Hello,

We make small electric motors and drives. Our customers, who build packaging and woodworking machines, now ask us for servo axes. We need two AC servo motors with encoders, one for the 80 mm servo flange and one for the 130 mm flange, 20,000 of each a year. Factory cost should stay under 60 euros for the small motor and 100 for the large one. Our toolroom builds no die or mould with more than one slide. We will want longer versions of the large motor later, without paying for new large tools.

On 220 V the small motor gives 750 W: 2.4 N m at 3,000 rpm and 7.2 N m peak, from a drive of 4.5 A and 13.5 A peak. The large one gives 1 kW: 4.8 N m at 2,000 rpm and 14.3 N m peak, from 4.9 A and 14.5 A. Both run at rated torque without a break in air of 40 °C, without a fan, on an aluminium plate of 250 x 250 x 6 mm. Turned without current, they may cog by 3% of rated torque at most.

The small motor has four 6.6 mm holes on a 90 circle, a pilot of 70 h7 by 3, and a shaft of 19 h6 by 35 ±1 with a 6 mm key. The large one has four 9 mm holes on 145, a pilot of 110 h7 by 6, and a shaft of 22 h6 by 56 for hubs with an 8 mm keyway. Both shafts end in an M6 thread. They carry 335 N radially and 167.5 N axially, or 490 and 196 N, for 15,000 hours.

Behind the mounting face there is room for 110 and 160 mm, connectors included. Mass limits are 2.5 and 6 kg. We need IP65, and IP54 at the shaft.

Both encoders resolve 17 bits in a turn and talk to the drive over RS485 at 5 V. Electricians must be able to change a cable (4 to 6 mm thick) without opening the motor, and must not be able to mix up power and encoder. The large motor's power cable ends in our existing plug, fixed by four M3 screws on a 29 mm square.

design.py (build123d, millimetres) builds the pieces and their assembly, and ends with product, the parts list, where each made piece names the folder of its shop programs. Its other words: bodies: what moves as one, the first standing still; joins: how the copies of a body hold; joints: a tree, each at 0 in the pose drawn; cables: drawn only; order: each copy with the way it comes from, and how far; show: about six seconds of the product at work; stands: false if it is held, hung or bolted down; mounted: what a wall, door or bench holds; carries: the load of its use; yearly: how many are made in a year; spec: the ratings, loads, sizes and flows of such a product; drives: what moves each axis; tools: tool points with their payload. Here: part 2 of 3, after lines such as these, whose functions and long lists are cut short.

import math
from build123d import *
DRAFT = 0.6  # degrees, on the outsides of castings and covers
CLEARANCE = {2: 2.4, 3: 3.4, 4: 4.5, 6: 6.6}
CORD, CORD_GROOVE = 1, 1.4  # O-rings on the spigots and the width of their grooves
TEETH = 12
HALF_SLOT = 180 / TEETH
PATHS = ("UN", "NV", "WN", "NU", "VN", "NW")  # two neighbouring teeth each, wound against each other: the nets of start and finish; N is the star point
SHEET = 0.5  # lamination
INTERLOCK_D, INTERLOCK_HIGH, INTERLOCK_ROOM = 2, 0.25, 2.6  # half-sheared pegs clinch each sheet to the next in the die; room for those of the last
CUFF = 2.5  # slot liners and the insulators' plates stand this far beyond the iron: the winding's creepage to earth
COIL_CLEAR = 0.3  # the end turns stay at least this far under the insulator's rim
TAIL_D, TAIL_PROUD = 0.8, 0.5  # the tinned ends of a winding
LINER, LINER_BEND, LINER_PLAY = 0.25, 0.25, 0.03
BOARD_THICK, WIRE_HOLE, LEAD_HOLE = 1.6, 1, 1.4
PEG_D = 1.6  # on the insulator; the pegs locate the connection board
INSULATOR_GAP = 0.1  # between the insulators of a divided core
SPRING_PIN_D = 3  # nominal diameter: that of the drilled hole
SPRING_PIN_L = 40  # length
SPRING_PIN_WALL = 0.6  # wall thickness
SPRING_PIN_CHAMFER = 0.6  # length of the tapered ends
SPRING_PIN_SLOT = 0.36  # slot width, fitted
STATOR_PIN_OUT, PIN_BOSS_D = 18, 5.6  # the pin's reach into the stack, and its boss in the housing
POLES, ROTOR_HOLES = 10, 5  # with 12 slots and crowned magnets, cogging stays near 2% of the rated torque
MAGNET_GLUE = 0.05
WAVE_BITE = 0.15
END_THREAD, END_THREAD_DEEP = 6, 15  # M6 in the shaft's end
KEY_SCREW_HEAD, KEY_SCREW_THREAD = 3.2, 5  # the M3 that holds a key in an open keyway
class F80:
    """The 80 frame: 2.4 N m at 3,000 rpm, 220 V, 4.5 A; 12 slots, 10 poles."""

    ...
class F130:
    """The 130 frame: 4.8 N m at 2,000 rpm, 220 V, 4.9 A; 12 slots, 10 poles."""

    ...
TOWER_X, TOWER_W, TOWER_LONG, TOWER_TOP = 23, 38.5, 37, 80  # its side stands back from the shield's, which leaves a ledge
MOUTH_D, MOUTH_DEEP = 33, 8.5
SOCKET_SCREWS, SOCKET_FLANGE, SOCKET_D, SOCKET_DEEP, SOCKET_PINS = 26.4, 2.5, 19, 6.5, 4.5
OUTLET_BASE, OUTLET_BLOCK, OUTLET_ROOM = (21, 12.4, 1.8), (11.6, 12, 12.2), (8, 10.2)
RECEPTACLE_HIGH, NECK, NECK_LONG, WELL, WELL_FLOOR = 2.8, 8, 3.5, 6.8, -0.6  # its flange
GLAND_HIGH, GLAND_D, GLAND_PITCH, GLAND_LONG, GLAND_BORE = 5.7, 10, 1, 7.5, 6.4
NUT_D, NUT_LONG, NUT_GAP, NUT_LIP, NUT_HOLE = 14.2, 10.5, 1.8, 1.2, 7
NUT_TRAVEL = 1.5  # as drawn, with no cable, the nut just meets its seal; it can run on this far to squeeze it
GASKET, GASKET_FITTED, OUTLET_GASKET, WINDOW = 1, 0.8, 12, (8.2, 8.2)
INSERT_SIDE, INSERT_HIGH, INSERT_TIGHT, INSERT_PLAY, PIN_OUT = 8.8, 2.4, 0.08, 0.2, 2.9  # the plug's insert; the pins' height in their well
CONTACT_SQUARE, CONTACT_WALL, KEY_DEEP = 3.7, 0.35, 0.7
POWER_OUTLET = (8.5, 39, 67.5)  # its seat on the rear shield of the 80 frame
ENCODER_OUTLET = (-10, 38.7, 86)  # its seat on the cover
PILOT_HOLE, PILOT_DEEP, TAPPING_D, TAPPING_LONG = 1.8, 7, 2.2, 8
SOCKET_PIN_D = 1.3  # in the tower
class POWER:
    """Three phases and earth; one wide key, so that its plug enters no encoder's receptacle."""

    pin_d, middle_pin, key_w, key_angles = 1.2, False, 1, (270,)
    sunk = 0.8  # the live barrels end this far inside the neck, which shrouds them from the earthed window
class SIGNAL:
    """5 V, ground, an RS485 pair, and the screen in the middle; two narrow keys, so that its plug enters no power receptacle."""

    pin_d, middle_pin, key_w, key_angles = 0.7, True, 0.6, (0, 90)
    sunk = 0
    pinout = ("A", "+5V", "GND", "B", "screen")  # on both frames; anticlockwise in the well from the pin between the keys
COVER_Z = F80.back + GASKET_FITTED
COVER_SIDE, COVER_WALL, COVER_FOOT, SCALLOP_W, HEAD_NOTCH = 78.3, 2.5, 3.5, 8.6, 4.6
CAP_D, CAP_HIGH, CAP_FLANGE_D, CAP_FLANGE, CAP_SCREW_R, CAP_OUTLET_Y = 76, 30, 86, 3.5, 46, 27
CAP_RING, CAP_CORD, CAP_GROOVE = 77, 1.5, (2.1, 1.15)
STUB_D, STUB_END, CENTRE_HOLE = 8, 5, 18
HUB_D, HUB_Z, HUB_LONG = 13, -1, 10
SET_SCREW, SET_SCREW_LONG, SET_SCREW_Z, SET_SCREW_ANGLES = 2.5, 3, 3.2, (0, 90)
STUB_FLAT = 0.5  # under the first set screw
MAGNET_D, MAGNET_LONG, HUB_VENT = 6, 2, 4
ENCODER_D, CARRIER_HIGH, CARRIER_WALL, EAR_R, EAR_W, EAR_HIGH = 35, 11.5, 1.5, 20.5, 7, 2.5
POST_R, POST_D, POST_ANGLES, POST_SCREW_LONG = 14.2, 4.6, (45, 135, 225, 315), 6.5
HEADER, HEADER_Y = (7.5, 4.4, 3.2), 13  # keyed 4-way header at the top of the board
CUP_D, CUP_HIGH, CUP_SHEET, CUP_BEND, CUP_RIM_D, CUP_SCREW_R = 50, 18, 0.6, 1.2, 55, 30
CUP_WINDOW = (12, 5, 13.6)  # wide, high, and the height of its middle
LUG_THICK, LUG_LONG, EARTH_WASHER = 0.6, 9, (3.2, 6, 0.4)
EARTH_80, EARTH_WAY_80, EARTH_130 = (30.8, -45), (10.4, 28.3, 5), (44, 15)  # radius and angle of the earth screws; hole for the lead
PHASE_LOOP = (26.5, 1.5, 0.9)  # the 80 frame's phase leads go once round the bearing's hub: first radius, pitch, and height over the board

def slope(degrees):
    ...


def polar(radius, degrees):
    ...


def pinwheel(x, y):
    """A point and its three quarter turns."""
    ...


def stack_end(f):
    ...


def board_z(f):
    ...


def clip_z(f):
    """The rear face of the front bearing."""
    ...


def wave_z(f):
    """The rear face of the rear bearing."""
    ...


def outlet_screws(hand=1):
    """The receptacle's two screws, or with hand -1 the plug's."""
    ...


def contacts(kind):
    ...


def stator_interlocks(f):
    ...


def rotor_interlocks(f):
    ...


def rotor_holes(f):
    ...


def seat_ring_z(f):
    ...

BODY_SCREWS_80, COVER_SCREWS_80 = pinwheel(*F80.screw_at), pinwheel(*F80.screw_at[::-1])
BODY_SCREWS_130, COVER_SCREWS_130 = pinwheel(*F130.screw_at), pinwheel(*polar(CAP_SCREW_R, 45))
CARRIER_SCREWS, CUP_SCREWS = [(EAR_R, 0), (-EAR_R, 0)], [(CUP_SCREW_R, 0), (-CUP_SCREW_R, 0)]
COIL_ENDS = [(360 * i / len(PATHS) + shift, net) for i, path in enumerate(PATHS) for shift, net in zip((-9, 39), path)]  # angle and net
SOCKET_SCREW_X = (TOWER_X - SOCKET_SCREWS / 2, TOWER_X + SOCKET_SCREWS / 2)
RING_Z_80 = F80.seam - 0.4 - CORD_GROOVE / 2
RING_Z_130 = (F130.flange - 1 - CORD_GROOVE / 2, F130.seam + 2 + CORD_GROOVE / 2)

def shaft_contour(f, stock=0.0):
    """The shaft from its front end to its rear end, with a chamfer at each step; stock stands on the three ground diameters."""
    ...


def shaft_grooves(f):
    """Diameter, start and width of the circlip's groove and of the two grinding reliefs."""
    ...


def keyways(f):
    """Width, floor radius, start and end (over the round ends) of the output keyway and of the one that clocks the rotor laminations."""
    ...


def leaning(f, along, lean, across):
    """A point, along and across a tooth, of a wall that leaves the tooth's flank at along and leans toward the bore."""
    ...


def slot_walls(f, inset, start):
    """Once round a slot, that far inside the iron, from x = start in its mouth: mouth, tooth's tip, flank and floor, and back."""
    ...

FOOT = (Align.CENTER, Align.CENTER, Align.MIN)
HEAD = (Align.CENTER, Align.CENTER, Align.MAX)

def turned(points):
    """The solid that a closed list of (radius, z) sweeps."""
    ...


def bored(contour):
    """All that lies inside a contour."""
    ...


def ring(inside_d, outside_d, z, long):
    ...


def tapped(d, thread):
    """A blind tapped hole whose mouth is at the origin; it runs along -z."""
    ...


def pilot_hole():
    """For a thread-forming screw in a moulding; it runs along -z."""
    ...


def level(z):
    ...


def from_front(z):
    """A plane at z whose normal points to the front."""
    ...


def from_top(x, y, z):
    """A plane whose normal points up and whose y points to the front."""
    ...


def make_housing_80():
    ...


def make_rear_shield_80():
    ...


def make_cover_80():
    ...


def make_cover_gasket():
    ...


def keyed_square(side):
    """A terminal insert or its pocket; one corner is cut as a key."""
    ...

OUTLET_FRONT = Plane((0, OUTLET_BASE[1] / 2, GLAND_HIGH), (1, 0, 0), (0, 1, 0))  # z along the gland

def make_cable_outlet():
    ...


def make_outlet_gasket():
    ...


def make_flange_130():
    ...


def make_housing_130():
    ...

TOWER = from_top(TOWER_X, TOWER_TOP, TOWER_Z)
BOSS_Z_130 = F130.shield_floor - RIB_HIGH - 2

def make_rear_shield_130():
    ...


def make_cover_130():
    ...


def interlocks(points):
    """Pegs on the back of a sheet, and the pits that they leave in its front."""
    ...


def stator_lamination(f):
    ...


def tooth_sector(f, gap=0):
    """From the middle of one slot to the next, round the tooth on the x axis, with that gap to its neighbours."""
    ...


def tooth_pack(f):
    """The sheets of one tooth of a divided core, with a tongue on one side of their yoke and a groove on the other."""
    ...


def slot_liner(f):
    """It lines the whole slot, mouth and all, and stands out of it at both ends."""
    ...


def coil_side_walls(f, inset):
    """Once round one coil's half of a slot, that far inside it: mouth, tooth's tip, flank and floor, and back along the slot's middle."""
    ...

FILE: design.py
def coil_liner(f):
    """The slot liner of a divided core, one on each side of a tooth; its flap is folded over the wound coil, and parts it from the next."""
    small, large = LINER_BEND, LINER_BEND + LINER
    with BuildPart() as liner:
        with BuildSketch(level(f.stack_z - CUFF)):
            with BuildLine():
                outer, inner = (coil_side_walls(f, LINER_PLAY + inset) for inset in (0, LINER))
                FilletPolyline(*outer, radius=[small, *[large] * 3])
                FilletPolyline(*inner, radius=[large, *[small] * 3])
                Line(outer[0], inner[0])
                Line(outer[-1], inner[-1])
            make_face()
        extrude(amount=f.sheets * SHEET + 2 * CUFF)
    return liner.part


def tooth_band(f, inner, outer, wide):
    """A band across the tooth on the x axis, between two walls; each is given by its place along the tooth and its lean."""
    half = [(inner[0], f.tooth_w / 2), leaning(f, *inner, wide / 2), leaning(f, *outer, wide / 2), (outer[0], f.tooth_w / 2)]
    with BuildSketch() as sketch:
        Polygon(*[(x, -y) for x, y in half], *half[::-1], align=None)
    return sketch.sketch


def yoke_inside(f):
    """All that lies within the floors of the slots."""
    floor = slot_walls(f, 0, f.bore_d / 2)[3:6]
    with BuildSketch() as sketch:
        Polygon(*[Vector(at).rotate(Axis.Z, HALF_SLOT * (2 * i + 1)) for i in range(TEETH) for at in floor[::-1]], align=None)
    return sketch.sketch


def insulator(f):
    """An end plate of the stator's outline, with a rim outside the coils and a flap inside each; the liners' cuffs lie against all three.
    A divided core has one at each end of each tooth."""
    rim = yoke_inside(f)
    flap = tooth_band(f, (f.bore_d / 2 + 0.25, min(f.tip_lean, HALF_SLOT)), (f.slot_root, f.tip_lean), f.flap_w)  # its face stays outside the bore
    with BuildPart() as cap:
        with BuildSketch():
            Circle(f.insulator_d / 2)
        extrude(amount=f.wall_high, taper=DRAFT)
        extrude(rim, amount=f.wall_high, taper=-DRAFT, mode=Mode.SUBTRACT)
        rim_top = cap.faces().sort_by(Axis.Z)[-1]
        with BuildSketch():
            with PolarLocations((f.slot_root + f.slot_floor) / 2, TEETH):
                Rectangle(f.slot_floor - f.slot_root + 1, f.tooth_w)
        extrude(amount=CUFF)
        with BuildSketch():
            with PolarLocations(0, TEETH):
                add(flap)
        extrude(amount=f.wall_high, taper=DRAFT)
        with BuildSketch(level(f.wall_high)):
            with Locations(*pegs(f)):
                Circle(PEG_D / 2)
            add(rim_top, mode=Mode.INTERSECT)  # flush with the rim where that is thinner
        extrude(amount=BOARD_THICK)
        with Locations(*stator_interlocks(f)):
            Cylinder(INTERLOCK_ROOM / 2, SHEET, align=FOOT, mode=Mode.SUBTRACT)
        if f.divided:
            extrude(tooth_sector(f, INSULATOR_GAP), amount=f.wall_high + BOARD_THICK, taper=DRAFT, mode=Mode.INTERSECT)
    return cap.part


def pegs(f):
    return [polar((f.slot_floor + f.insulator_d / 2) / 2, 2 * HALF_SLOT * tooth) for tooth in f.peg_teeth]


def tooth_coil(f):
    """The turns on one tooth, which lies along x; they build up toward the yoke, where the slot is wider."""
    wide, long = f.tooth_w + 2 * (LINER_PLAY + LINER), f.sheets * SHEET + 2 * CUFF
    middle, ends = (f.stack_z + stack_end(f)) / 2, f.wall_high - COIL_CLEAR
    room = tooth_band(f, (f.slot_root + 0.4, f.tip_lean), (f.slot_floor - 0.45, f.floor_lean), 2 * f.slot_floor * slope(HALF_SLOT))
    with BuildPart() as winding:
        for x in (f.bore_d / 2, f.slot_floor):
            build = x * slope(HALF_SLOT) - (wide + f.lane) / 2
            with BuildSketch(Plane((x, 0, middle), (0, 1, 0), (1, 0, 0))):
                RectangleRounded(wide + 2 * build, long + 2 * build, build)
        loft()
        extrude(level(middle) * room, amount=f.sheets * SHEET / 2 + ends, both=True, mode=Mode.INTERSECT)
        with Locations((0, 0, middle)):
            Box(f.stator_d, wide, long, mode=Mode.SUBTRACT)
    return winding.part


def coil(f):
    """One path of the winding: its teeth, the wire from one to the next, and its two ends, which stand up through the connection board."""
    z = stack_end(f) + CUFF + 1
    with BuildPart() as path:
        with PolarLocations(0, 2, angular_range=360 / len(PATHS)):
            add(tooth_coil(f))
        with Locations(Plane((*polar(f.pad_r, HALF_SLOT), z), z_dir=(*polar(1, HALF_SLOT + 90), 0))):
            Cylinder(f.wire_d / 2, 3 * f.lane)
        with Locations(*[(*polar(f.pad_r, angle), z) for angle, _ in COIL_ENDS[:2]]):
            Cylinder(TAIL_D / 2, board_z(f) + BOARD_THICK + TAIL_PROUD - z, align=FOOT)
    return path.part


def connection_board(f):
    with BuildPart() as board:
        with BuildSketch():
            Circle(f.insulator_d / 2)
            Circle(f.board_bore / 2, mode=Mode.SUBTRACT)
            for at, tooth in zip(pegs(f), f.peg_teeth):
                with Locations(Location(at, 2 * HALF_SLOT * tooth)):
                    SlotCenterPoint((2, 0), (0, 0), PEG_D + 0.3, mode=Mode.SUBTRACT)
            if f.board_notch:
                with Locations((POWER_OUTLET[0], f.board_notch[1])):
                    RectangleRounded(f.board_notch[0], f.insulator_d, 1.5, align=(Align.CENTER, Align.MIN), mode=Mode.SUBTRACT)
            with Locations(*[polar(f.pad_r, angle) for angle, _ in COIL_ENDS]):
                Circle(WIRE_HOLE / 2, mode=Mode.SUBTRACT)
            with Locations(*[polar(f.lead_r, angle) for angle in f.lead_angles]):
                Circle(LEAD_HOLE / 2, mode=Mode.SUBTRACT)
        extrude(amount=BOARD_THICK)
    return board.part


# ---------------------------------------------------------------- rotor

def key_seat(f, z):
    return Plane((f.keyway_deep - f.shaft_d / 2, 0, z), (0, 0, 1), (-1, 0, 0))


def shaft(f):
    contour = shaft_contour(f)
    with BuildPart() as part:
        add(bored(contour))
        for d, z, width in shaft_grooves(f):
            add(ring(d, f.collar_d + 2, z, width), mode=Mode.SUBTRACT)
        with Locations(from_front(-f.shaft_out)):
            add(tapped(END_THREAD, END_THREAD_DEEP), mode=Mode.SUBTRACT)
        for width, floor, start, end in keyways(f):
            with BuildSketch(Plane((-floor, 0, (start + end) / 2), (0, 0, 1), (-1, 0, 0))):
                SlotOverall(end - start, width)
            extrude(amount=f.collar_d, mode=Mode.SUBTRACT)
        if f.key_screw_z:
            with Locations(key_seat(f, f.key_screw_z)):
                add(tapped(3, KEY_SCREW_THREAD), mode=Mode.SUBTRACT)
        with Locations((STUB_FLAT - STUB_D / 2, 0, f.encoder_z + STUB_END)):
            Box(2, STUB_D, STUB_END, align=(Align.MAX, Align.CENTER, Align.MAX), mode=Mode.SUBTRACT)
    return part.part


def keyed_bore(f):
    """The hole of a rotor lamination, with the tab that lies in the shaft's keyway."""
    with BuildSketch() as sketch:
        Circle(f.seat_d / 2)
        with Locations((-f.seat_d / 2, 0)):
            RectangleRounded(2 * f.tab[1] - 0.4, f.tab[0] - 0.1, 0.4, mode=Mode.SUBTRACT)
    return sketch.sketch


def rotor_outline(f):
    with BuildSketch() as sketch:
        Circle(f.core_d / 2)
        with PolarLocations(f.magnet_r + 3, POLES):  # seats for the magnets
            Rectangle(6, f.magnet_w + 2 * MAGNET_GLUE, mode=Mode.SUBTRACT)
    return sketch.sketch


def rotor_lamination(f):
    with BuildPart() as lamination:
        with BuildSketch():
            add(rotor_outline(f))
            add(keyed_bore(f), mode=Mode.SUBTRACT)
            with Locations(*rotor_holes(f)):
                Circle(f.rotor_hole_d / 2, mode=Mode.SUBTRACT)
        extrude(amount=SHEET)
        interlocks(rotor_interlocks(f))
    return lamination.part


def balance_plate(f):
    with BuildPart() as plate:
        Cylinder(f.balance_d / 2, f.balance_thick, align=FOOT)
        Hole(f.seat_d / 2)
        with Locations(*rotor_interlocks(f)):
            Hole(INTERLOCK_ROOM / 2)
    return plate.part


def rotor_magnet(f):
    """Its face is curved more tightly than the bore, so that its field fades toward the edges."""
    with BuildPart() as magnet:
        with BuildSketch(level(f.stack_z)):
            with Locations((f.rotor_d / 2 - f.crown, 0)):
                Circle(f.crown)
            with Locations((f.magnet_r + MAGNET_GLUE, 0)):
                Rectangle(f.rotor_d, f.magnet_w, align=(Align.MIN, Align.CENTER), mode=Mode.INTERSECT)
        extrude(amount=f.sheets * SHEET)
    return magnet.part


def rotor_wrap(f):
    return ring(f.rotor_d, f.rotor_d + 2 * f.wrap, f.stack_z, f.sheets * SHEET)


# ---------------------------------------------------------------- encoder

HUB_BORE = [(STUB_D / 2 + 0.3, HUB_Z), (STUB_D / 2, HUB_Z + 0.3), (STUB_D / 2, STUB_END)]
HUB_END = HUB_Z + HUB_LONG
MAGNET_SEAT = [(MAGNET_D / 2 + 0.025, HUB_END), (MAGNET_D / 2 + 0.025, HUB_END - MAGNET_LONG)]


def set_screw_plane(angle, radius):
    x, y = polar(1, 180 + angle)
    return Plane((radius * x, radius * y, SET_SCREW_Z), (0, 0, 1), (x, y, 0))


def make_magnet_hub():
    with BuildPart() as hub:
        with Locations((0, 0, HUB_Z)):
            Cylinder(HUB_D / 2, HUB_LONG, align=FOOT)
        chamfer(hub.edges().filter_by(GeomType.CIRCLE), 0.3)
        add(bored(HUB_BORE), mode=Mode.SUBTRACT)
        add(bored(MAGNET_SEAT), mode=Mode.SUBTRACT)
        Hole(HUB_VENT / 2, HUB_END)
        with Locations(*[set_screw_plane(angle, HUB_D / 2) for angle in SET_SCREW_ANGLES]):
            Hole(SET_SCREW / 2, HUB_D / 2 - 2)
    return hub.part


def make_encoder_carrier():
    r = ENCODER_D / 2
    with BuildPart() as carrier:
        with BuildSketch():
            Circle(r)
        extrude(amount=CARRIER_HIGH, taper=1)
        with BuildSketch(level(CARRIER_HIGH)):
            Circle(r - CARRIER_WALL)
        extrude(amount=CARRIER_WALL - CARRIER_HIGH, taper=1, mode=Mode.SUBTRACT)
        with BuildSketch(level(CARRIER_WALL)):
            with Locations(*[polar(POST_R, angle) for angle in POST_ANGLES]):
                Circle(POST_D / 2 + 0.2)
        extrude(amount=CARRIER_HIGH - CARRIER_WALL, taper=1)
        with BuildSketch():
            SlotCenterToCenter(2 * EAR_R, EAR_W)
            Circle(r - 1, mode=Mode.SUBTRACT)
        extrude(amount=EAR_HIGH, taper=1)
        add(bored([(CENTRE_HOLE / 2 - 0.4, -1.5), (CENTRE_HOLE / 2 - 0.1, -1.2), (CENTRE_HOLE / 2 - 0.1, 0)]))  # pilot
        Hole(HUB_D / 2 + 1, CARRIER_WALL)
        with Locations(*CARRIER_SCREWS):
            Hole(CLEARANCE[3] / 2, EAR_HIGH)
        with Locations(*[(*polar(POST_R, angle), CARRIER_HIGH) for angle in POST_ANGLES]):
            add(pilot_hole(), mode=Mode.SUBTRACT)
    return carrier.part


def make_encoder_board():
    with BuildPart() as board:
        with BuildSketch():
            Circle(ENCODER_D / 2)
            with Locations(*[polar(POST_R, angle) for angle in POST_ANGLES]):
                Circle(CLEARANCE[2] / 2, mode=Mode.SUBTRACT)
        extrude(amount=BOARD_THICK)
    return board.part


def cup_section(thick, rim):
    """Half the section of the shield cup, or of what lies that far above its underside, out to the radius rim."""
    r, top = CUP_D / 2 - CUP_SHEET + thick, CUP_HIGH - CUP_SHEET + thick
    with BuildLine() as line:
        FilletPolyline((0, top), (r, top), (r, thick), (rim, thick), radius=[2 * CUP_BEND + thick, CUP_BEND + CUP_SHEET - thick])
    return line.line


def cup_outline():
    with BuildSketch() as sketch:
        Circle(CUP_RIM_D / 2)
        SlotCenterToCenter(2 * CUP_SCREW_R, EAR_W)
    return sketch.sketch


def make_shield_cup():
    rim = CUP_SCREW_R + EAR_W
    with BuildPart() as cup:
        with BuildSketch(Plane.XZ):
            with BuildLine():
                add(cup_section(0, rim))
                add(cup_section(CUP_SHEET, rim))
                Line((0, CUP_HIGH - CUP_SHEET), (0, CUP_HIGH))
                Line((rim, 0), (rim, CUP_SHEET))
            make_face()
        revolve(axis=Axis.Z)
        extrude(cup_outline(), amount=CUP_HIGH, mode=Mode.INTERSECT)
        with Locations(*CUP_SCREWS):
            Hole(CLEARANCE[3] / 2, CUP_SHEET)
        with BuildSketch(from_top(0, 0, CUP_WINDOW[2])):
            SlotOverall(*CUP_WINDOW[:2])
        extrude(amount=CUP_D, mode=Mode.SUBTRACT)
    return cup.part


# ---------------------------------------------------------------- the pieces that come in two sizes

def make_shaft_80():
    return shaft(F80)


def make_shaft_130():
    return shaft(F130)


def make_stator_lamination_80():
    return tooth_pack(F80)


def make_stator_lamination_130():
    return stator_lamination(F130)


def make_rotor_lamination_80():
    return rotor_lamination(F80)


def make_rotor_lamination_130():
    return rotor_lamination(F130)


def make_balance_plate_80():
    return balance_plate(F80)


def make_balance_plate_130():
    return balance_plate(F130)


def make_insulator_80():
    return insulator(F80)


def make_insulator_130():
    return insulator(F130)


def make_connection_board_80():
    return connection_board(F80)


def make_connection_board_130():
    return connection_board(F130)


# ---------------------------------------------------------------- bought parts

def bearing_ring(sizes, inner):
    """The inner ring with its raceway, or the outer ring with its seals and the row of balls as one bead."""
    bore, outside, width = sizes
    parting = bore + 0.32 * (outside - bore)
    with BuildPart() as race:
        add(ring(bore, parting, 0, width) if inner else ring(parting + 0.6, outside, 0, width))
        chamfer(race.edges().filter_by(GeomType.CIRCLE).group_by(SortBy.RADIUS)[0 if inner else -1], 0.3)
        with Locations((0, 0, width / 2)):
            Torus((bore + outside) / 4, 0.14 * (outside - bore) + 0.02 * inner, mode=Mode.SUBTRACT if inner else Mode.ADD)
    return race.part


def make_oil_seal_80():
    """Steel-cased lip seal; the case steps down toward the shaft."""
    (r, outside), w = (d / 2 for d in F80.seal[:2]), F80.seal[2]
    return turned([(outside, 0), (outside, w), (outside - 1.2, w), (outside - 1.2, 1.6), (r + 2.4, 1.6), (r + 2.4, w - 0.6), (r + 1.2, w - 0.6),
                   (r, w - 1.6), (r + 0.6, 1.6), (r + 0.3, 0.8), (r + 1.7, 0.8), (r + 1.7, 0)])


def make_oil_seal_130():
    r, h, w = F130.seal[0] / 2, (F130.seal[1] - F130.seal[0]) / 2, F130.seal[2]
    case = [(0.93, 0), (1, 0.1), (1, 0.9), (0.93, 1), (0.76, 1), (0.72, 0.95), (0.72, 0.28)]
    lip = [(0.3, 0.28), (0.25, 0.42), (0.3, 0.56), (0.3, 0.76), (0.36, 0.8), (0.36, 0.88), (0.3, 0.95), (0.23, 0.95), (0, 0.72), (0.205, 0.28),
           (0.208, 0.18), (0, 0.1), (0, 0.04), (0.22, 0)]
    return turned([(r + a * h, b * w) for a, b in case] + [(r + a * w, b * w) for a, b in lip])


def bore_circlip(f):
    groove, thick, _, lug, back, hole, gap = f.bore_clip
    r = groove / 2
    with BuildPart() as clip:
        with BuildSketch():
            Circle(r)
            with Locations((0, -0.2 * back)):
                Circle(r - 0.8 * back, mode=Mode.SUBTRACT)
            with Locations((0, -r)):
                Rectangle(gap + 4 * hole, 2 * lug)
                Rectangle(gap, 3 * lug, mode=Mode.SUBTRACT)
            Circle(r, mode=Mode.INTERSECT)
            with Locations(*[(way * (gap / 2 + hole), lug - 0.8 * hole - r) for way in (1, -1)]):
                Circle(hole / 2, mode=Mode.SUBTRACT)
        extrude(amount=thick)
    return clip.part


def shaft_circlip(f):
    groove, thick, _, lug, back, hole, gap = f.shaft_clip
    r = groove / 2
    with BuildPart() as clip:
        with BuildSketch():
            with Locations((0, 0.2 * back)):
                Circle(r + 0.8 * back)
            with Locations((0, -r)):
                Rectangle(gap + 4 * hole, 2 * lug)
                Rectangle(gap, 3 * lug, mode=Mode.SUBTRACT)
            Circle(r + lug, mode=Mode.INTERSECT)
            Circle(r, mode=Mode.SUBTRACT)
            with Locations(*[(way * (gap / 2 + hole), -math.sqrt((r + lug / 2) ** 2 - (gap / 2 + hole) ** 2)) for way in (1, -1)]):
                Circle(hole / 2, mode=Mode.SUBTRACT)
        extrude(amount=thick)
    return clip.part


def wave_washer(f):
    outside, inside, thick, high = f.wave
    wave = (high - thick) / 2 + WAVE_BITE
    rims = [Edge.make_spline([(*polar(d / 2, a), wave - WAVE_BITE + wave * polar(1, 3 * a)[0]) for a in range(0, 360, 10)], periodic=True) for d in (inside, outside)]
    with BuildPart() as washer:
        extrude(Face.make_surface_from_curves(*rims), amount=thick, dir=(0, 0, 1))
    return washer.part


def parallel_key(f):
    with BuildPart() as key:
        with BuildSketch():
            SlotOverall(f.key[2], f.key[0])
        extrude(amount=f.key[1])
        chamfer(key.faces().filter_by(Axis.Z).edges(), 0.3)
        if f.key_screw_z:
            with Locations((f.key_screw_z - f.key_z, 0, f.key[1])):
                CounterBoreHole(CLEARANCE[3] / 2, 3, KEY_SCREW_HEAD)
    return key.part


def o_ring(bore, cord):
    with BuildPart() as torus:
        Torus((bore + cord) / 2, cord / 2)
    return torus.part


def cap_screw(d, long):
    """ISO 4762."""
    head, key = {2: (3.8, 1.5), 3: (5.5, 2.5), 4: (7, 3), 6: (10, 5)}[d]
    with BuildPart() as screw:
        add(bored([(0.39 * d, -long), (d / 2, 0.11 * d - long), (d / 2, 0), (head / 2, 0), (head / 2, 0.9 * d), (head / 2 - 0.09 * d, d)]))
        with BuildSketch(level(d)):
            RegularPolygon(key / 2, 6, major_radius=False)
        extrude(amount=-0.55 * d, mode=Mode.SUBTRACT)
    return screw.part


def tapping_screw(long):
    r = TAPPING_D / 2
    with BuildPart() as screw:
        add(bored([(0.2, -long), (r, 1.8 - long), (r, 0), (2.1, 0), (2.1, 1), (1.4, 1.8)]))
        with Locations((0, 0, 1.8)):
            with PolarLocations(0, 2, angular_range=180):
                Box(2, 0.5, 1, align=HEAD, mode=Mode.SUBTRACT)
    return screw.part


def make_set_screw():
    """ISO 4026."""
    with BuildPart() as screw:
        add(bored([(0.75, -SET_SCREW_LONG), (SET_SCREW / 2, 0.5 - SET_SCREW_LONG), (SET_SCREW / 2, 0)]))
        with BuildSketch():
            RegularPolygon(0.65, 6, major_radius=False)
        extrude(amount=-1.2, mode=Mode.SUBTRACT)
    return screw.part


def make_encoder_magnet():
    with BuildPart() as magnet:
        Cylinder(MAGNET_D / 2, MAGNET_LONG, align=FOOT)
    return magnet.part


def make_gland_nut():
    r = NUT_D / 2
    with BuildPart() as nut:
        add(bored([(r - 0.5, 0), (r, 0.5), (r, NUT_LONG - 1.2), (r - 1, NUT_LONG)]))
        with BuildSketch():
            with PolarLocations(r + 0.15, 20):
                Circle(0.55)
        extrude(amount=NUT_LONG - 3.5, mode=Mode.SUBTRACT)  # flutes
        with BuildSketch(level(NUT_LONG - 3.5)):
            Circle(NUT_D)
            RegularPolygon(r + 0.1, 8, mode=Mode.SUBTRACT)
        extrude(amount=3.5, mode=Mode.SUBTRACT)  # spanner flats
        add(bored([(GLAND_D / 2 + 0.2, 0), (GLAND_D / 2 + 0.2, NUT_TRAVEL), (GLAND_D / 2, NUT_TRAVEL),
                   (GLAND_D / 2, NUT_LONG - NUT_LIP), (NUT_HOLE / 2, NUT_LONG - NUT_LIP), (NUT_HOLE / 2, NUT_LONG)]), mode=Mode.SUBTRACT)
    return nut.part


def make_gland_seal():
    return ring(GLAND_BORE - 0.6, GLAND_D - 0.8, GLAND_LONG, NUT_GAP + NUT_LONG - NUT_LIP - GLAND_LONG)


SOCKET_SPOTS = pinwheel(SOCKET_PINS / 2 + 0.5, SOCKET_PINS / 2 + 0.5)
NOSE_LONG = RECEPTACLE_HIGH - WELL_FLOOR - INSERT_PLAY


def keyed_well(kind, play):
    """The well of a receptacle with its keys, or with play the nose that enters it."""
    with BuildSketch() as sketch:
        RectangleRounded(WELL - play, WELL - play, 1.3 - play / 2)
        for angle in kind.key_angles:
            with PolarLocations(WELL / 2, 1, angle):
                Rectangle(2 * KEY_DEEP + play, kind.key_w + play, mode=Mode.SUBTRACT)
    return sketch.sketch


def receptacle(kind):
    """Its neck lines the motor's window; a gasket lies in each face of its flange, and two nuts moulded into it take the plug's screws."""
    with BuildPart() as body:
        with BuildSketch():
            RectangleRounded(*OUTLET_BASE[:2], 2)
        extrude(amount=RECEPTACLE_HIGH)
        with Locations((0, 0, 0), (0, 0, RECEPTACLE_HIGH - GASKET_FITTED)):
            Box(OUTLET_GASKET + 0.2, OUTLET_BASE[1], GASKET_FITTED, align=FOOT, mode=Mode.SUBTRACT)
        with BuildSketch(level(-NECK_LONG)):
            RectangleRounded(NECK, NECK, 1.9)
        extrude(amount=NECK_LONG + RECEPTACLE_HIGH)
        extrude(level(WELL_FLOOR) * keyed_well(kind, 0), amount=RECEPTACLE_HIGH - WELL_FLOOR, mode=Mode.SUBTRACT)
        with Locations(*contacts(kind)):
            Hole(kind.pin_d / 2 + CONTACT_WALL)
        with Locations(*outlet_screws()):
            Hole(CLEARANCE[2] / 2)
        with Locations(*outlet_screws(-1)):
            Hole(2 / 2)
    return body.part


def crimp_pin(kind):
    r, tip = kind.pin_d / 2, WELL_FLOOR + PIN_OUT
    return bored([(r + CONTACT_WALL, kind.sunk - NECK_LONG), (r + CONTACT_WALL, WELL_FLOOR), (r, WELL_FLOOR), (r, tip - r), (r / 2, tip)])


def plug_insert(kind):
    with BuildPart() as insert:
        extrude(keyed_square(INSERT_SIDE + INSERT_TIGHT), amount=INSERT_HIGH)
        extrude(keyed_well(kind, INSERT_PLAY), amount=-NOSE_LONG)
        with Locations(*contacts(kind)):
            Hole(kind.pin_d / 2 + CONTACT_WALL)
    return insert.part


def crimp_contact(kind):
    r = kind.pin_d / 2
    with BuildPart() as contact:
        add(ring(2 * r, 2 * (r + CONTACT_WALL), -NOSE_LONG, NOSE_LONG + INSERT_HIGH))
        with Locations((0, 0, PIN_OUT - NOSE_LONG)):
            Cylinder(r, 0.4, align=FOOT)
    return contact.part


def make_power_socket_pin():
    with BuildPart() as pin:
        Cylinder(SOCKET_PIN_D / 2, SOCKET_DEEP + 1.5, align=FOOT)
    return pin.part


def make_power_socket():
    """Flanged four-pole insert with a keyed well for the plug."""
    with BuildPart() as socket:
        Cylinder(MOUTH_D / 2 - 0.6, SOCKET_FLANGE, align=FOOT)
        Cylinder(SOCKET_D / 2, SOCKET_DEEP, align=HEAD)
        with BuildSketch(level(SOCKET_FLANGE)):
            Circle(SOCKET_D / 2 - 1.5)
            with Locations((0, SOCKET_D / 2 - 1.5)):
                Rectangle(2, 3, mode=Mode.SUBTRACT)
        extrude(amount=2.5 - SOCKET_FLANGE - SOCKET_DEEP, mode=Mode.SUBTRACT)
        with Locations(*SOCKET_SPOTS):
            Hole(SOCKET_PIN_D / 2, SOCKET_DEEP)
        with GridLocations(SOCKET_SCREWS, 0, 2, 1):
            Hole(CLEARANCE[2] / 2, SOCKET_FLANGE)
    return socket.part


def make_earth_lug():
    with BuildPart() as lug:
        with BuildSketch():
            Circle(2.7)
            Rectangle(6, 3, align=(Align.MIN, Align.CENTER))
            Circle(1.6, mode=Mode.SUBTRACT)
        extrude(amount=LUG_THICK)
        with BuildSketch(Plane((4.5, 0, 1.5), (0, 1, 0), (1, 0, 0))):
            Circle(1.5)
        extrude(amount=LUG_LONG - 4.5)
    return lug.part


def make_lead_bush():
    """A flanged rubber bush that keeps the earth lead off the edges of its hole."""
    r, long = EARTH_WAY_80[2] / 2 + 0.05, F80.back - F80.shield_floor
    return turned([(r - 0.7, -0.6), (r + 0.7, -0.6), (r + 0.7, 0), (r, 0), (r, long), (r - 0.7, long)])


def make_cup_grommet():
    """Edging round the shield cup's window."""
    with BuildPart() as grommet:
        with BuildSketch(from_top(0, 0, CUP_WINDOW[2])):
            SlotOverall(*[size + 1.2 for size in CUP_WINDOW[:2]])
            SlotOverall(*[size - 1 for size in CUP_WINDOW[:2]], mode=Mode.SUBTRACT)
        extrude(amount=CUP_D)
        add(ring(CUP_D - 2 * CUP_SHEET - 2, CUP_D + 1, 0, CUP_HIGH), mode=Mode.INTERSECT)
        add(make_shield_cup(), mode=Mode.SUBTRACT)
    return grommet.part


def make_earth_washer():
    bore, outside, thick = EARTH_WASHER
    with BuildPart() as washer:
        with BuildSketch():
            Circle(outside / 2)
            Circle(bore / 2, mode=Mode.SUBTRACT)
            with PolarLocations(outside / 2, 9):
                Rectangle(1.2, 0.3, mode=Mode.SUBTRACT)
        extrude(amount=-thick)
    return washer.part

def make_spring_pin_pin():
    with BuildPart() as pin:
        with Locations((0, 0, -SPRING_PIN_L / 2)):
            Cylinder(SPRING_PIN_D / 2, SPRING_PIN_L)
            chamfer(pin.edges().filter_by(GeomType.CIRCLE), SPRING_PIN_CHAMFER, 0.5 * SPRING_PIN_WALL)
            Cylinder(SPRING_PIN_D / 2 - SPRING_PIN_WALL, SPRING_PIN_L, mode=Mode.SUBTRACT)
        with Locations((0, -SPRING_PIN_D / 2, -SPRING_PIN_L / 2)):
            Box(SPRING_PIN_SLOT, SPRING_PIN_D, SPRING_PIN_L, mode=Mode.SUBTRACT)
    return pin.part


def make_encoder_header():
    with BuildPart() as header:
        Box(*HEADER, align=FOOT)
        with Locations((0, 1, 0.5)):
            Box(HEADER[0] - 1.4, HEADER[1], HEADER[2] - 1, align=FOOT, mode=Mode.SUBTRACT)
        with Locations((0, 1.5, 1)):  # the key
            Box(2, HEADER[1] - 1, HEADER[2], align=FOOT, mode=Mode.SUBTRACT)
    return header.part


def make_encoder_plug():
    with BuildPart() as plug:
        with Locations((0, 1, 0.5)):
            Box(HEADER[0] - 1.36, HEADER[1], HEADER[2] - 1, align=FOOT)
        with Locations((0, 1.5, 1)):
            Box(1.9, HEADER[1] - 1, HEADER[2] - 1, align=FOOT)
    return plug.part


# ---------------------------------------------------------------- places

def place(f, z=0, angle=0):
    """A motor's frame, moved back to z and turned about the shaft."""
    return Plane(f.axis_at, (-1, 0, 0), (0, 1, 0)).location * Pos(0, 0, z) * Rot(0, 0, angle)


def around(f, count, start=0):
    return [place(f, 0, start + 360 * i / count) for i in range(count)]


def stack(f):
    return [place(f, f.stack_z + i * SHEET) for i in range(f.sheets)]


def spots(at, points, z=0):
    return [at * Pos(*point, z) for point in points]


FRAMES = (F80, F130)
FLIP = Rot(180, 0, 0)
TOOTH_SIDES_80 = (Rot(0, 0, -HALF_SLOT), Pos(0, 0, F80.stack_z + stack_end(F80)) * Rot(0, 0, HALF_SLOT) * FLIP)
TOOTH_ENDS_80 = (Pos(0, 0, F80.stack_z) * FLIP, Pos(0, 0, stack_end(F80)))
ENCODERS = [place(f, f.encoder_z) for f in FRAMES]
HEADERS = [at * Pos(0, HEADER_Y, CARRIER_HIGH + BOARD_THICK) for at in ENCODERS]
OUTLETS = [place(F80) * from_top(*POWER_OUTLET).location, place(F80) * from_top(*ENCODER_OUTLET).location,
           place(F130) * Pos(0, CAP_OUTLET_Y, F130.cover_z + CAP_HIGH) * Rot(0, 0, 180)]
OUTLET_KINDS = (POWER, SIGNAL, SIGNAL)
PLUGS = [at * Pos(0, 0, RECEPTACLE_HIGH) for at in OUTLETS]
SCREEN_LUGS = [at * Pos(*CUP_SCREWS[1], CUP_SHEET) * Rot(0, 0, -90) for at in ENCODERS]
SOCKET = place(F130) * TOWER.location * Pos(0, 0, -MOUTH_DEEP)
LUGS = [place(F80) * Pos(*polar(*EARTH_80), F80.back + EARTH_WASHER[2]) * Rot(0, 0, EARTH_80[1] + 95),
        place(F130) * Pos(*polar(*EARTH_130), BOSS_Z_130 - EARTH_WASHER[2]) * Rot(0, 0, 90) * FLIP]


if __name__ == "__main__":
    stator_80, stator_130 = make_stator_lamination_80(), make_stator_lamination_130()
    rotor_80, rotor_130 = make_rotor_lamination_80(), make_rotor_lamination_130()
    liner_80, liner_130 = coil_liner(F80), slot_liner(F130)
    insulator_80, insulator_130 = make_insulator_80(), make_insulator_130()
    plate_80, plate_130 = make_balance_plate_80(), make_balance_plate_130()
    coil_80, coil_130 = coil(F80), coil(F130)
    magnet_80, magnet_130 = rotor_magnet(F80), rotor_magnet(F130)
    spigot_ring = o_ring(F130.ring_d, CORD)
    hub, magnet, set_screw = make_magnet_hub(), make_encoder_magnet(), make_set_screw()
    carrier, board, cup = make_encoder_carrier(), make_encoder_board(), make_shield_cup()
    header, plug, lug, grommet = make_encoder_header(), make_encoder_plug(), make_earth_lug(), make_cup_grommet()
    outlet, gasket, nut, seal = make_cable_outlet(), make_outlet_gasket(), make_gland_nut(), make_gland_seal()
    power_pin, power_contact, socket_pin = crimp_pin(POWER), crimp_contact(POWER), make_power_socket_pin()
    signal_receptacle, signal_pin, signal_insert, signal_contact = receptacle(SIGNAL), crimp_pin(SIGNAL), plug_insert(SIGNAL), crimp_contact(SIGNAL)
    body_screw, flange_screw, shield_screw = cap_screw(F80.screw, F80.screw_long), cap_screw(F130.screw, F130.screw_long), cap_screw(F130.screw, F130.rear_screw_long)
    cover_screw, carrier_screw, short_screw, plug_screw = cap_screw(3, 10), cap_screw(3, 6), cap_screw(3, 5), cap_screw(2, 4)
    socket_screw, outlet_screw, board_screw = cap_screw(2, 6), tapping_screw(TAPPING_LONG), tapping_screw(POST_SCREW_LONG)
    assembly = Compound(children=[
        place(F80) * make_housing_80(),  # Housing 80-1
        place(F80) * make_rear_shield_80(),  # Rear shield 80-1
        place(F80) * make_cover_80(),  # Cover 80-1
        place(F80, F80.back) * make_cover_gasket(),  # Cover gasket-1
        place(F80, RING_Z_80) * o_ring(F80.ring_d, CORD),  # Spigot ring 80-1
        *[at * Pos(0, 0, F80.stack_z) * stator_80 for at in around(F80, TEETH)],  # Stator lamination 80
        *[at * side * liner_80 for at in around(F80, TEETH) for side in TOOTH_SIDES_80],  # Slot liner 80
        *[at * end * insulator_80 for at in around(F80, TEETH) for end in TOOTH_ENDS_80],  # Insulator 80
        *[at * coil_80 for at in around(F80, len(PATHS))],  # Coil 80
        place(F80, board_z(F80)) * make_connection_board_80(),  # Connection board 80-1
        place(F80) * make_shaft_80(),  # Shaft 80-1
        place(F80) * key_seat(F80, F80.key_z).location * parallel_key(F80),  # Key 80-1
        *[at * rotor_80 for at in stack(F80)],  # Rotor lamination 80
        *[place(F80, z) * plate_80 for z in (F80.stack_z - F80.balance_thick, stack_end(F80))],  # Balance plate 80
        *[at * magnet_80 for at in around(F80, POLES)],  # Magnet 80
        place(F80) * rotor_wrap(F80),  # Rotor wrap 80-1
        place(F80, F80.front_z) * bearing_ring(F80.front_bearing, True),  # Front bearing 80 inner-1
        place(F80, F80.front_z) * bearing_ring(F80.front_bearing, False),  # Front bearing 80 outer-1
        place(F80, F80.rear_z) * bearing_ring(F80.rear_bearing, True),  # Rear bearing 80 inner-1
        place(F80, F80.rear_z) * bearing_ring(F80.rear_bearing, False),  # Rear bearing 80 outer-1
        place(F80, clip_z(F80)) * bore_circlip(F80),  # Bore circlip 80-1
        place(F80, F80.front_z - F80.shaft_clip[1]) * shaft_circlip(F80),  # Shaft circlip 80-1
        place(F80, wave_z(F80)) * wave_washer(F80),  # Wave washer 80-1
        place(F80, seat_ring_z(F80)) * o_ring(F80.rear_bearing[1], CORD),  # Seat ring 80-1
        place(F80, F80.seal_z) * make_oil_seal_80(),  # Oil seal 80-1
        *[at * body_screw for at in spots(place(F80), BODY_SCREWS_80, F80.back)],  # Body screw
        *[at * cover_screw for at in spots(place(F80), COVER_SCREWS_80, COVER_Z + COVER_FOOT)],  # Cover screw

        place(F130) * make_flange_130(),  # Flange 130-1
        place(F130) * make_housing_130(),  # Housing 130-1
        place(F130) * make_rear_shield_130(),  # Rear shield 130-1
        place(F130) * make_cover_130(),  # Cover 130-1
        place(F130, F130.cover_z + CAP_GROOVE[1] / 2) * o_ring(CAP_RING, CAP_CORD),  # Cover ring-1
        *[place(F130, z) * spigot_ring for z in RING_Z_130],  # Spigot ring 130
        *[at * stator_130 for at in stack(F130)],  # Stator lamination 130
        place(F130) * Pos(*F130.stator_pin, F130.stack_z + STATOR_PIN_OUT) * Rot(Z=90) * make_spring_pin_pin(),  # Stator pin-1
        *[at * liner_130 for at in around(F130, TEETH, HALF_SLOT)],  # Slot liner 130
        place(F130, F130.stack_z) * FLIP * insulator_130,  # Insulator 130-1
        place(F130, stack_end(F130)) * insulator_130,  # Insulator 130-2
        *[at * coil_130 for at in around(F130, len(PATHS))],  # Coil 130
        place(F130, board_z(F130)) * make_connection_board_130(),  # Connection board 130-1
        place(F130) * make_shaft_130(),  # Shaft 130-1
        place(F130) * key_seat(F130, F130.key_z).location * parallel_key(F130),  # Key 130-1
        place(F130) * key_seat(F130, F130.key_screw_z).location * Pos(0, 0, F130.key[1] - KEY_SCREW_HEAD) * cap_screw(3, 8),  # Key screw-1
        *[at * rotor_130 for at in stack(F130)],  # Rotor lamination 130
        *[place(F130, z) * plate_130 for z in (F130.stack_z - F130.balance_thick, stack_end(F130))],  # Balance plate 130
        *[at * magnet_130 for at in around(F130, POLES)],  # Magnet 130
        place(F130) * rotor_wrap(F130),  # Rotor wrap 130-1
        place(F130, F130.front_z) * bearing_ring(F130.front_bearing, True),  # Front bearing 130 inner-1
        place(F130, F130.front_z) * bearing_ring(F130.front_bearing, False),  # Front bearing 130 outer-1
        place(F130, F130.rear_z) * bearing_ring(F130.rear_bearing, True),  # Rear bearing 130 inner-1
        place(F130, F130.rear_z) * bearing_ring(F130.rear_bearing, False),  # Rear bearing 130 outer-1
        place(F130, clip_z(F130)) * bore_circlip(F130),  # Bore circlip 130-1
        place(F130, F130.front_z - F130.shaft_clip[1]) * shaft_circlip(F130),  # Shaft circlip 130-1
        place(F130, wave_z(F130)) * wave_washer(F130),  # Wave washer 130-1
        place(F130, seat_ring_z(F130)) * o_ring(F130.rear_bearing[1], CORD),  # Seat ring 130-1
        place(F130, F130.seal_z) * make_oil_seal_130(),  # Oil seal 130-1
        *[at * FLIP * flange_screw for at in spots(place(F130), BODY_SCREWS_130, F130.notch_deep)],  # Flange screw
        *[at * shield_screw for at in spots(place(F130), BODY_SCREWS_130, F130.rear_notch_z)],  # Shield screw
        *[at * cap_screw(3, 8) for at in spots(place(F130), COVER_SCREWS_130, F130.cover_z + CAP_FLANGE)],  # Cover screw 130
        SOCKET * make_power_socket(),  # Power socket-1
        *[at * socket_pin for at in spots(SOCKET, SOCKET_SPOTS, -SOCKET_DEEP - 1)],  # Power socket pin
        *[SOCKET * Pos(x - TOWER_X, 0, SOCKET_FLANGE) * socket_screw for x in SOCKET_SCREW_X],  # Socket screw

        *[at * hub for at in ENCODERS],  # Magnet hub
        *[at * Pos(0, 0, HUB_END - MAGNET_LONG) * magnet for at in ENCODERS],  # Encoder magnet
        *[at * set_screw_plane(angle, STUB_D / 2 + SET_SCREW_LONG - STUB_FLAT * (angle == 0)).location * set_screw for at in ENCODERS for angle in SET_SCREW_ANGLES],  # Set screw
        *[at * carrier for at in ENCODERS],  # Encoder carrier
        *[spot * carrier_screw for at in ENCODERS for spot in spots(at, CARRIER_SCREWS, EAR_HIGH)],  # Carrier screw
        *[at * Pos(0, 0, CARRIER_HIGH) * board for at in ENCODERS],  # Encoder board
        *[at * Pos(*polar(POST_R, angle), CARRIER_HIGH + BOARD_THICK) * board_screw for at in ENCODERS for angle in POST_ANGLES],  # Board screw
        *[at * header for at in HEADERS],  # Encoder header
        *[at * plug for at in HEADERS],  # Encoder plug
        *[at * cup for at in ENCODERS],  # Shield cup
        *[at * grommet for at in ENCODERS],  # Cup grommet
        *[at * lug for at in SCREEN_LUGS],  # Screen lug
        *[at * Pos(*spot, CUP_SHEET + lift) * short_screw for at in ENCODERS for spot, lift in zip(CUP_SCREWS, (0, LUG_THICK))],  # Cup screw
        place(F80) * Pos(*EARTH_WAY_80[:2], F80.shield_floor) * make_lead_bush(),  # Lead bush-1
        *[at * make_earth_washer() for at in LUGS],  # Earth washer
        *[at * lug for at in LUGS],  # Earth lug
        *[at * Pos(0, 0, LUG_THICK) * cap_screw(3, 5) for at in LUGS],  # Earth screw
        *[at * Pos(0, 0, z) * gasket for at in OUTLETS for z in (0, RECEPTACLE_HIGH - GASKET_FITTED)],  # Outlet gasket
        OUTLETS[0] * receptacle(POWER),  # Power receptacle-1
        *[at * power_pin for at in spots(OUTLETS[0], contacts(POWER))],  # Terminal pin
        *[at * socket_screw for at in spots(OUTLETS[0], outlet_screws(), RECEPTACLE_HIGH)],  # Power outlet screw
        *[at * signal_receptacle for at in OUTLETS[1:]],  # Encoder receptacle
        *[spot * signal_pin for at in OUTLETS[1:] for spot in spots(at, contacts(SIGNAL))],  # Encoder pin
        *[spot * outlet_screw for at in OUTLETS[1:] for spot in spots(at, outlet_screws(), RECEPTACLE_HIGH)],  # Encoder outlet screw
        *[at * outlet for at in PLUGS],  # Cable outlet
        PLUGS[0] * plug_insert(POWER),  # Terminal insert-1
        *[at * power_contact for at in spots(PLUGS[0], contacts(POWER))],  # Terminal contact
        *[at * signal_insert for at in PLUGS[1:]],  # Encoder insert
        *[spot * signal_contact for at in PLUGS[1:] for spot in spots(at, contacts(SIGNAL))],  # Encoder contact
        *[at * OUTLET_FRONT.location * seal for at in PLUGS],  # Gland seal
        *[at * OUTLET_FRONT.location * Pos(0, 0, NUT_GAP) * nut for at in PLUGS],  # Gland nut
        *[spot * plug_screw for at in PLUGS for spot in spots(at, outlet_screws(-1), OUTLET_BASE[2])],  # Plug screw
    ])


# ---------------------------------------------------------------- the product

FRONT, REAR, UP = [0, -1, 0], [0, 1, 0], [0, 0, 1]


def point(at, x=0, y=0, z=0):
    return [round(v, 3) for v in (at * Pos(x, y, z)).position]


def heading(at, x, y, z):
    return [round(b - a, 3) for a, b in zip(point(at), point(at, x, y, z))]


def named(name, count, first=1):
    return [f"{name}-{i}" for i in range(first, first + count)]


def put(copies, way, travel):
    return {"put": [copies] if isinstance(copies, str) else copies, "from": way, "travel": travel}


def made(folder, material, finish, **more):
    return {"folder": folder, "material": material, "finish": finish, **more}


def bought(name, material, finish, grams, **more):
    return {"bought": name, "material": material, "finish": finish, "grams": grams, **more}


def standard(name, finish="blackened steel"):
    return {"bought": name, "finish": finish}


def frame_pieces(f, front_bearing, rear_bearing, magnet_grams):
    """The pieces that both motors have, each in its own size."""
    n, long = f.name, f.sheets * SHEET
    bore, shaft_d = f.front_bearing[1], f.front_bearing[0]
    return {
        f"Stator lamination {n}": made(f"stator_lamination_{n}", "electrical steel M400-50A", "grey steel"),
        f"Slot liner {n}": bought(f"slot liner, creased polyester laminate DMD {LINER}, class F, {long + 2 * CUFF:g} long", "PET", "white plastic", round((0.00012 if f.divided else 0.00015) * f.stator_d * long, 2), flexible=True),
        f"Insulator {n}": made(f"insulator_{n}", "PBT-GF30 V0", "black plastic"),  # the usual coil former grade, with a thermal index of 140 C
        f"Coil {n}": bought(f"motor winding of enamelled copper wire {f.wire_d} mm, class F, {f.turns} turns a tooth", "copper", "copper", f.path_grams),
        f"Connection board {n}": made(f"connection_board_{n}", "FR4", "green plastic"),
        f"Shaft {n}": made(f"shaft_{n}", "steel C45", "bright steel"),
        f"Key {n}": bought("parallel key DIN6885 {} {} x {} x {}, steel C45".format("C" if f.key_screw_z else "A", *f.key), "steel C45", "bright steel", round(0.0075 * math.prod(f.key), 1)),
        f"Rotor lamination {n}": made(f"rotor_lamination_{n}", "electrical steel M400-50A", "grey steel"),
        f"Balance plate {n}": made(f"balance_plate_{n}", "brass C260", "brass"),
        f"Magnet {n}": bought(f"motor magnet segment NdFeB N42SH, {f.magnet_w} x {long:g}, crown R{f.crown}, magnetised through its thickness, nickel plated", "neodymium", "nickel", magnet_grams),
        f"Rotor wrap {n}": bought(f"glass banding tape {f.wrap} mm with resin", "glass fibre tape", "#d8c98a plastic", round(0.0019 * math.pi * f.rotor_d * f.wrap * long, 1)),
        f"Front bearing {n} inner": bought(front_bearing[0], "bearing steel", "bright steel", front_bearing[1]),
        f"Front bearing {n} outer": bought(front_bearing[0], "bearing steel", "bright steel", front_bearing[2]),
        f"Rear bearing {n} inner": bought(rear_bearing[0], "bearing steel", "bright steel", rear_bearing[1]),
        f"Rear bearing {n} outer": bought(rear_bearing[0], "bearing steel", "bright steel", rear_bearing[2]),
        f"Bore circlip {n}": bought(f"bore circlip DIN 472 {bore} x {f.bore_clip[1]}, groove {f.bore_clip[0]} x {f.bore_clip[2]}", "spring steel", "blackened spring steel", round(0.003 * bore**2, 1)),
        f"Shaft circlip {n}": bought(f"shaft circlip DIN 471 {shaft_d} x {f.shaft_clip[1]}, groove {f.shaft_clip[0]} x {f.shaft_clip[2]}", "spring steel", "blackened spring steel", round(0.0035 * shaft_d**2, 1)),
        f"Spigot ring {n}": standard(f"ORING {f.ring_d}x{CORD}", "black rubber"),
        f"Seat ring {n}": standard(f"ORING {f.rear_bearing[1]}x{CORD}", "black rubber"),
    }


def rotor_copies(f, i):
    n = f.name
    return [f"Shaft {n}-1", f"Key {n}-1", *named(f"Rotor lamination {n}", f.sheets), *named(f"Balance plate {n}", 2), *named(f"Magnet {n}", POLES), f"Rotor wrap {n}-1",
            f"Front bearing {n} inner-1", f"Rear bearing {n} inner-1", f"Shaft circlip {n}-1", f"Magnet hub-{i}", f"Encoder magnet-{i}", *named("Set screw", 2, 2 * i - 1)]


def tooth_copies(f, k):
    """The pack, the two liners, and the front and rear insulator of one tooth of a divided core."""
    return f"Stator lamination {f.name}-{k + 1}", named(f"Slot liner {f.name}", 2, 2 * k + 1), named(f"Insulator {f.name}", 2, 2 * k + 1)


def divided_core_joins(f, housing, coils):
    """The teeth are bonded to each other with a class F epoxy, and the housing's shrink fit presses their joints shut."""
    joins = []
    for k in range(TEETH):
        (tooth, liners, ends), turns = tooth_copies(f, k), coils[k // 2]
        joins += [[tooth, housing, "press"], [tooth, housing, "glue"], [tooth, tooth_copies(f, (k + 1) % TEETH)[0], "glue"], *[[end, tooth, "glue"] for end in ends],
                  [f"Connection board {f.name}-1", ends[1], "glue"], [turns, ends[1], "tie"], *[[liner, turns, "glue"] for liner in liners]]
    return joins


def ring_core_joins(f, housing, coils):
    n, sheets = f.name, named(f"Stator lamination {f.name}", f.sheets)
    return [
        *[[sheet, housing, "press"] for sheet in sheets], [sheets[0], housing, "glue"], *[[a, b, "press"] for a, b in zip(sheets, sheets[1:])],
        [f"Insulator {n}-1", sheets[0], "glue"], [f"Insulator {n}-2", sheets[-1], "glue"], [f"Connection board {n}-1", f"Insulator {n}-2", "glue"],
        *[[turns, f"Insulator {n}-2", "tie"] for turns in coils], *[[liner, coils[k // 2], "glue"] for k, liner in enumerate(named(f"Slot liner {n}", TEETH))],
    ]


def frame_joins(f, i, front):
    """Insulators, liners and board stick by the resin that the wound stator is dipped in. The stator and the fixed bearing's
    outer ring go in tight and with a retaining compound for 180 C, which holds them when the aluminium is hot."""
    n, housing, shaft = f.name, f"Housing {f.name}-1", f"Shaft {f.name}-1"
    rotor, coils = named(f"Rotor lamination {n}", f.sheets), named(f"Coil {n}", len(PATHS))
    magnets = named(f"Magnet {n}", POLES)
    return [
        *(divided_core_joins if f.divided else ring_core_joins)(f, housing, coils), *[[turns, f"Connection board {n}-1", "solder"] for turns in coils],
        *[[sheet, shaft, "press"] for sheet in rotor], *[[a, b, "press"] for a, b in zip(rotor, rotor[1:])],
        *[[plate, shaft, "press"] for plate in named(f"Balance plate {n}", 2)],
        *[[magnet, rotor[0], "glue"] for magnet in magnets], *[[f"Rotor wrap {n}-1", magnet, "glue"] for magnet in magnets],
        [f"Front bearing {n} inner-1", shaft, "press"], [f"Rear bearing {n} inner-1", shaft, "press"],
        [f"Shaft circlip {n}-1", shaft, "snap"], [f"Bore circlip {n}-1", front, "snap"],
        [f"Front bearing {n} outer-1", front, "press"], [f"Front bearing {n} outer-1", front, "glue"],
        [f"Oil seal {n}-1", front, "press"],
        [f"Encoder magnet-{i}", f"Magnet hub-{i}", "glue"], [f"Encoder header-{i}", f"Encoder board-{i}", "solder"], [f"Encoder plug-{i}", f"Encoder header-{i}", "press"],
    ]


def pack(name, f):
    """The die stacks and clinches the sheets, and gives them out as one pack."""
    sheets = named(f"{name} lamination {f.name}", f.sheets)
    return [{"put": sheets[:1]}, *[put(sheet, REAR, 2) for sheet in sheets[1:]]]


def across_joint(f, k):
    """Square to the joint at which that tooth meets the one before it."""
    return heading(place(f, 0, HALF_SLOT * (2 * k - 1)), 0, 1, 0)


def divided_core_steps(f):
    """Three pairs make a half ring; the halves close round a mandrel, where a band clamps them until the joints have cured."""
    paths, half = [], len(PATHS) // 2
    for i, turns in enumerate(named(f"Coil {f.name}", len(PATHS))):
        (first, second), liners, ends = zip(tooth_copies(f, 2 * i), tooth_copies(f, 2 * i + 1))
        paths.append({"group": f"path {f.name} {i + 1}", "steps": [
            {"put": [first]}, put(second, across_joint(f, 2 * i + 1), 10), *[put(sides, REAR, 45) for sides in liners],
            *[put(end, way, 10) for pair, way in zip(zip(*ends), (FRONT, REAR)) for end in pair], {"put": [turns], "in_place": "wound"}]})
    halves = [{"group": f"half ring {f.name} {k + 1}", "steps": [
        *paths[start:start + half], {"put": [f"@path {f.name} {start + 1}"]},
        *[put(f"@path {f.name} {i + 1}", across_joint(f, 2 * i), 10) for i in range(start + 1, start + half)]]} for k, start in enumerate((0, half))]
    return [*halves, {"put": [f"@half ring {f.name} 1"]}, put(f"@half ring {f.name} 2", across_joint(f, TEETH // 2), 10)]


def ring_core_steps(f):
    n = f.name
    return [*pack("Stator", f), put(named(f"Slot liner {n}", TEETH), REAR, 45), put(f"Insulator {n}-1", FRONT, 10), put(f"Insulator {n}-2", REAR, 10),
            {"put": named(f"Coil {n}", len(PATHS)), "in_place": "wound"}]


def stator_steps(f):
    """The stator is wound aside and dropped, clocked by a slot's mouth on the mandrel, into the housing, which is heated to 150 C before it has any bearing or rubber."""
    n = f.name
    return [{"group": f"stator {n}", "steps": [
        *(divided_core_steps if f.divided else ring_core_steps)(f), put(f"Connection board {n}-1", REAR, 10)]}, put(f"@stator {n}", REAR, 70)]


def rotor_steps(f):
    """The rotor is built aside, its pack pressed on in one stroke, and guided through the stator into the front bearing; circlip and seal follow from the front."""
    n = f.name
    return [{"group": f"rotor pack {n}", "steps": pack("Rotor", f)}, {"group": f"rotor {n}", "steps": [
        {"put": [f"Shaft {n}-1"]}, put(f"Balance plate {n}-1", REAR, 80), put(f"@rotor pack {n}", REAR, 75),
        put(named(f"Magnet {n}", POLES), REAR, 45), put(f"Balance plate {n}-2", REAR, 40), {"put": [f"Rotor wrap {n}-1"], "in_place": "wound"},
        put([f"Rear bearing {n} inner-1", f"Rear bearing {n} outer-1"], REAR, 30)]},
        put(f"@rotor {n}", REAR, 140), put(f"Shaft circlip {n}-1", FRONT, 75), put(f"Oil seal {n}-1", FRONT, 75), put(f"Key {n}-1", [1, 0, 0], 10)]


def front_bearing_steps(f):
    return [put([f"Front bearing {f.name} inner-1", f"Front bearing {f.name} outer-1"], REAR, 60), put(f"Bore circlip {f.name}-1", REAR, 50)]


def encoder_steps(i):
    at = ENCODERS[i - 1]
    return [
        put(f"Magnet hub-{i}", REAR, 15), put(f"Encoder magnet-{i}", REAR, 5),
        *[put(screw, heading(at, *polar(1, 180 + angle), 0), 8) for screw, angle in zip(named("Set screw", 2, 2 * i - 1), SET_SCREW_ANGLES)],
        put(f"Encoder carrier-{i}", REAR, 15), put(named("Carrier screw", 2, 2 * i - 1), REAR, 20),
        {"group": f"encoder board {i}", "steps": [{"put": [f"Encoder board-{i}"]}, put(f"Encoder header-{i}", REAR, 5)]}, put(f"@encoder board {i}", REAR, 10),
        put(named("Board screw", 4, 4 * i - 3), REAR, 12), put(f"Encoder plug-{i}", UP, 8),
        {"group": f"cup {i}", "steps": [{"put": [f"Shield cup-{i}"]}, put(f"Cup grommet-{i}", UP, 4)]}, put(f"@cup {i}", REAR, 25),
        put(f"Screen lug-{i}", REAR, 25), put(named("Cup screw", 2, 2 * i - 1), REAR, 25)]


def outlet_steps(i):
    """The leads hang out of the window by their slack; their pins are clicked into the receptacle, which is then screwed down. The plug follows."""
    at = OUTLETS[i - 1]
    up, down, gland = heading(at, 0, 0, 1), heading(at, 0, 0, -1), heading(at, 0, 1, 0)
    if OUTLET_KINDS[i - 1] is POWER:
        fixed, screws, insert = ["Power receptacle-1", *named("Terminal pin", 4)], named("Power outlet screw", 2), ["Terminal insert-1", *named("Terminal contact", 4)]
    else:
        fixed, screws = [f"Encoder receptacle-{i - 1}", *named("Encoder pin", 5, 5 * i - 9)], named("Encoder outlet screw", 2, 2 * i - 3)
        insert = [f"Encoder insert-{i - 1}", *named("Encoder contact", 5, 5 * i - 9)]
    return [put(f"Outlet gasket-{2 * i - 1}", up, 5), put(fixed, up, 10), put(screws, up, 20), put(f"Outlet gasket-{2 * i}", up, 5),
            {"group": f"plug {i}", "steps": [{"put": [f"Cable outlet-{i}"]}, put(insert, down, 12), put(f"Gland seal-{i}", gland, 5), put(f"Gland nut-{i}", gland, 15)]},
            put(f"@plug {i}", up, 10), put(named("Plug screw", 2, 2 * i - 1), up, 20)]


def lead(f, d, colour, *corners):
    """A wire from corner to corner in a motor's frame, in bends of three diameters' radius."""
    corners = [Vector(*corner) for corner in corners]
    ways = [(b - a).normalized() for a, b in zip(corners, corners[1:])]
    stations = [(corners[0], ways[0])]
    for corner, before, after in zip(corners[1:], ways, ways[1:]):
        tangent = 3.1 * d * slope(before.get_angle(after) / 2)
        stations += [(corner - before * tangent, before), (corner + after * tangent, after)]
    stations.append((corners[-1], ways[-1]))
    return {"d": d, "finish": f"{colour} plastic", "through": [["frame", point(place(f), *at), heading(place(f), *way)] for at, way in stations]}


def within(f, at, *spot):
    """A point of the frame at, in a motor's frame."""
    return Vector(point(place(f).inverse() * at, *spot))


def lead_pads(f):
    return [Vector(*polar(f.lead_r, angle), board_z(f) + BOARD_THICK) for angle in f.lead_angles]


def round_about(radius, first, last, z, step=30):
    """The corners of a lead that runs round the shaft from one angle to another."""
    way = step if last > first else -step
    return [(*polar(radius / polar(1, step / 2)[0], angle), z) for angle in range(first, last + way, way)]


def power_leads_80():
    """The phases go once round the bearing's hub, behind the board. Drawn tight they give 30 mm: enough to pass the window while the shield
    is held off, to reach the receptacle outside, and to draw the shield off its bearing. The earth lead goes through the floor and round the cup to its lug."""
    f, way = F80, Vector(*EARTH_WAY_80[:2], F80.back)
    w, v, u, earth = [within(f, OUTLETS[0], *spot, POWER.sunk - NECK_LONG) for spot in contacts(POWER)]
    z, leads = board_z(f) + BOARD_THICK + PHASE_LOOP[2], []
    for i, (colour, pin, pad, angle) in enumerate(zip(("red", "white", "black"), (u, v, w), lead_pads(f), f.lead_angles)):
        r = PHASE_LOOP[0] + i * PHASE_LOOP[1]
        start = [pad, (*polar(f.lead_r - 1.5, angle + 3), z + 1.5), (*polar(r, angle + 18), z), *round_about(r, 195, 405, z)]
        leads.append(lead(f, 1.3, colour, *start, (pin.X, math.sqrt(r * r - pin.X ** 2) + 0.6, max(z + 0.2, pin.Z)), pin + (0, -0.7 - POWER.sunk, 0), pin))
    over, lug = f.back + 5.6, within(f, LUGS[0], LUG_LONG, 0, 1.5)
    return [*leads, lead(f, 1.3, "green", earth, (way.X, way.Y - 1, earth.Z), (way.X, way.Y - 1, over), *round_about(EARTH_80[0] - 2, 45, 15, over),
                         (EARTH_80[0], -3, over), within(f, LUGS[0], LUG_LONG + 3, 0, 1.5), lug)]
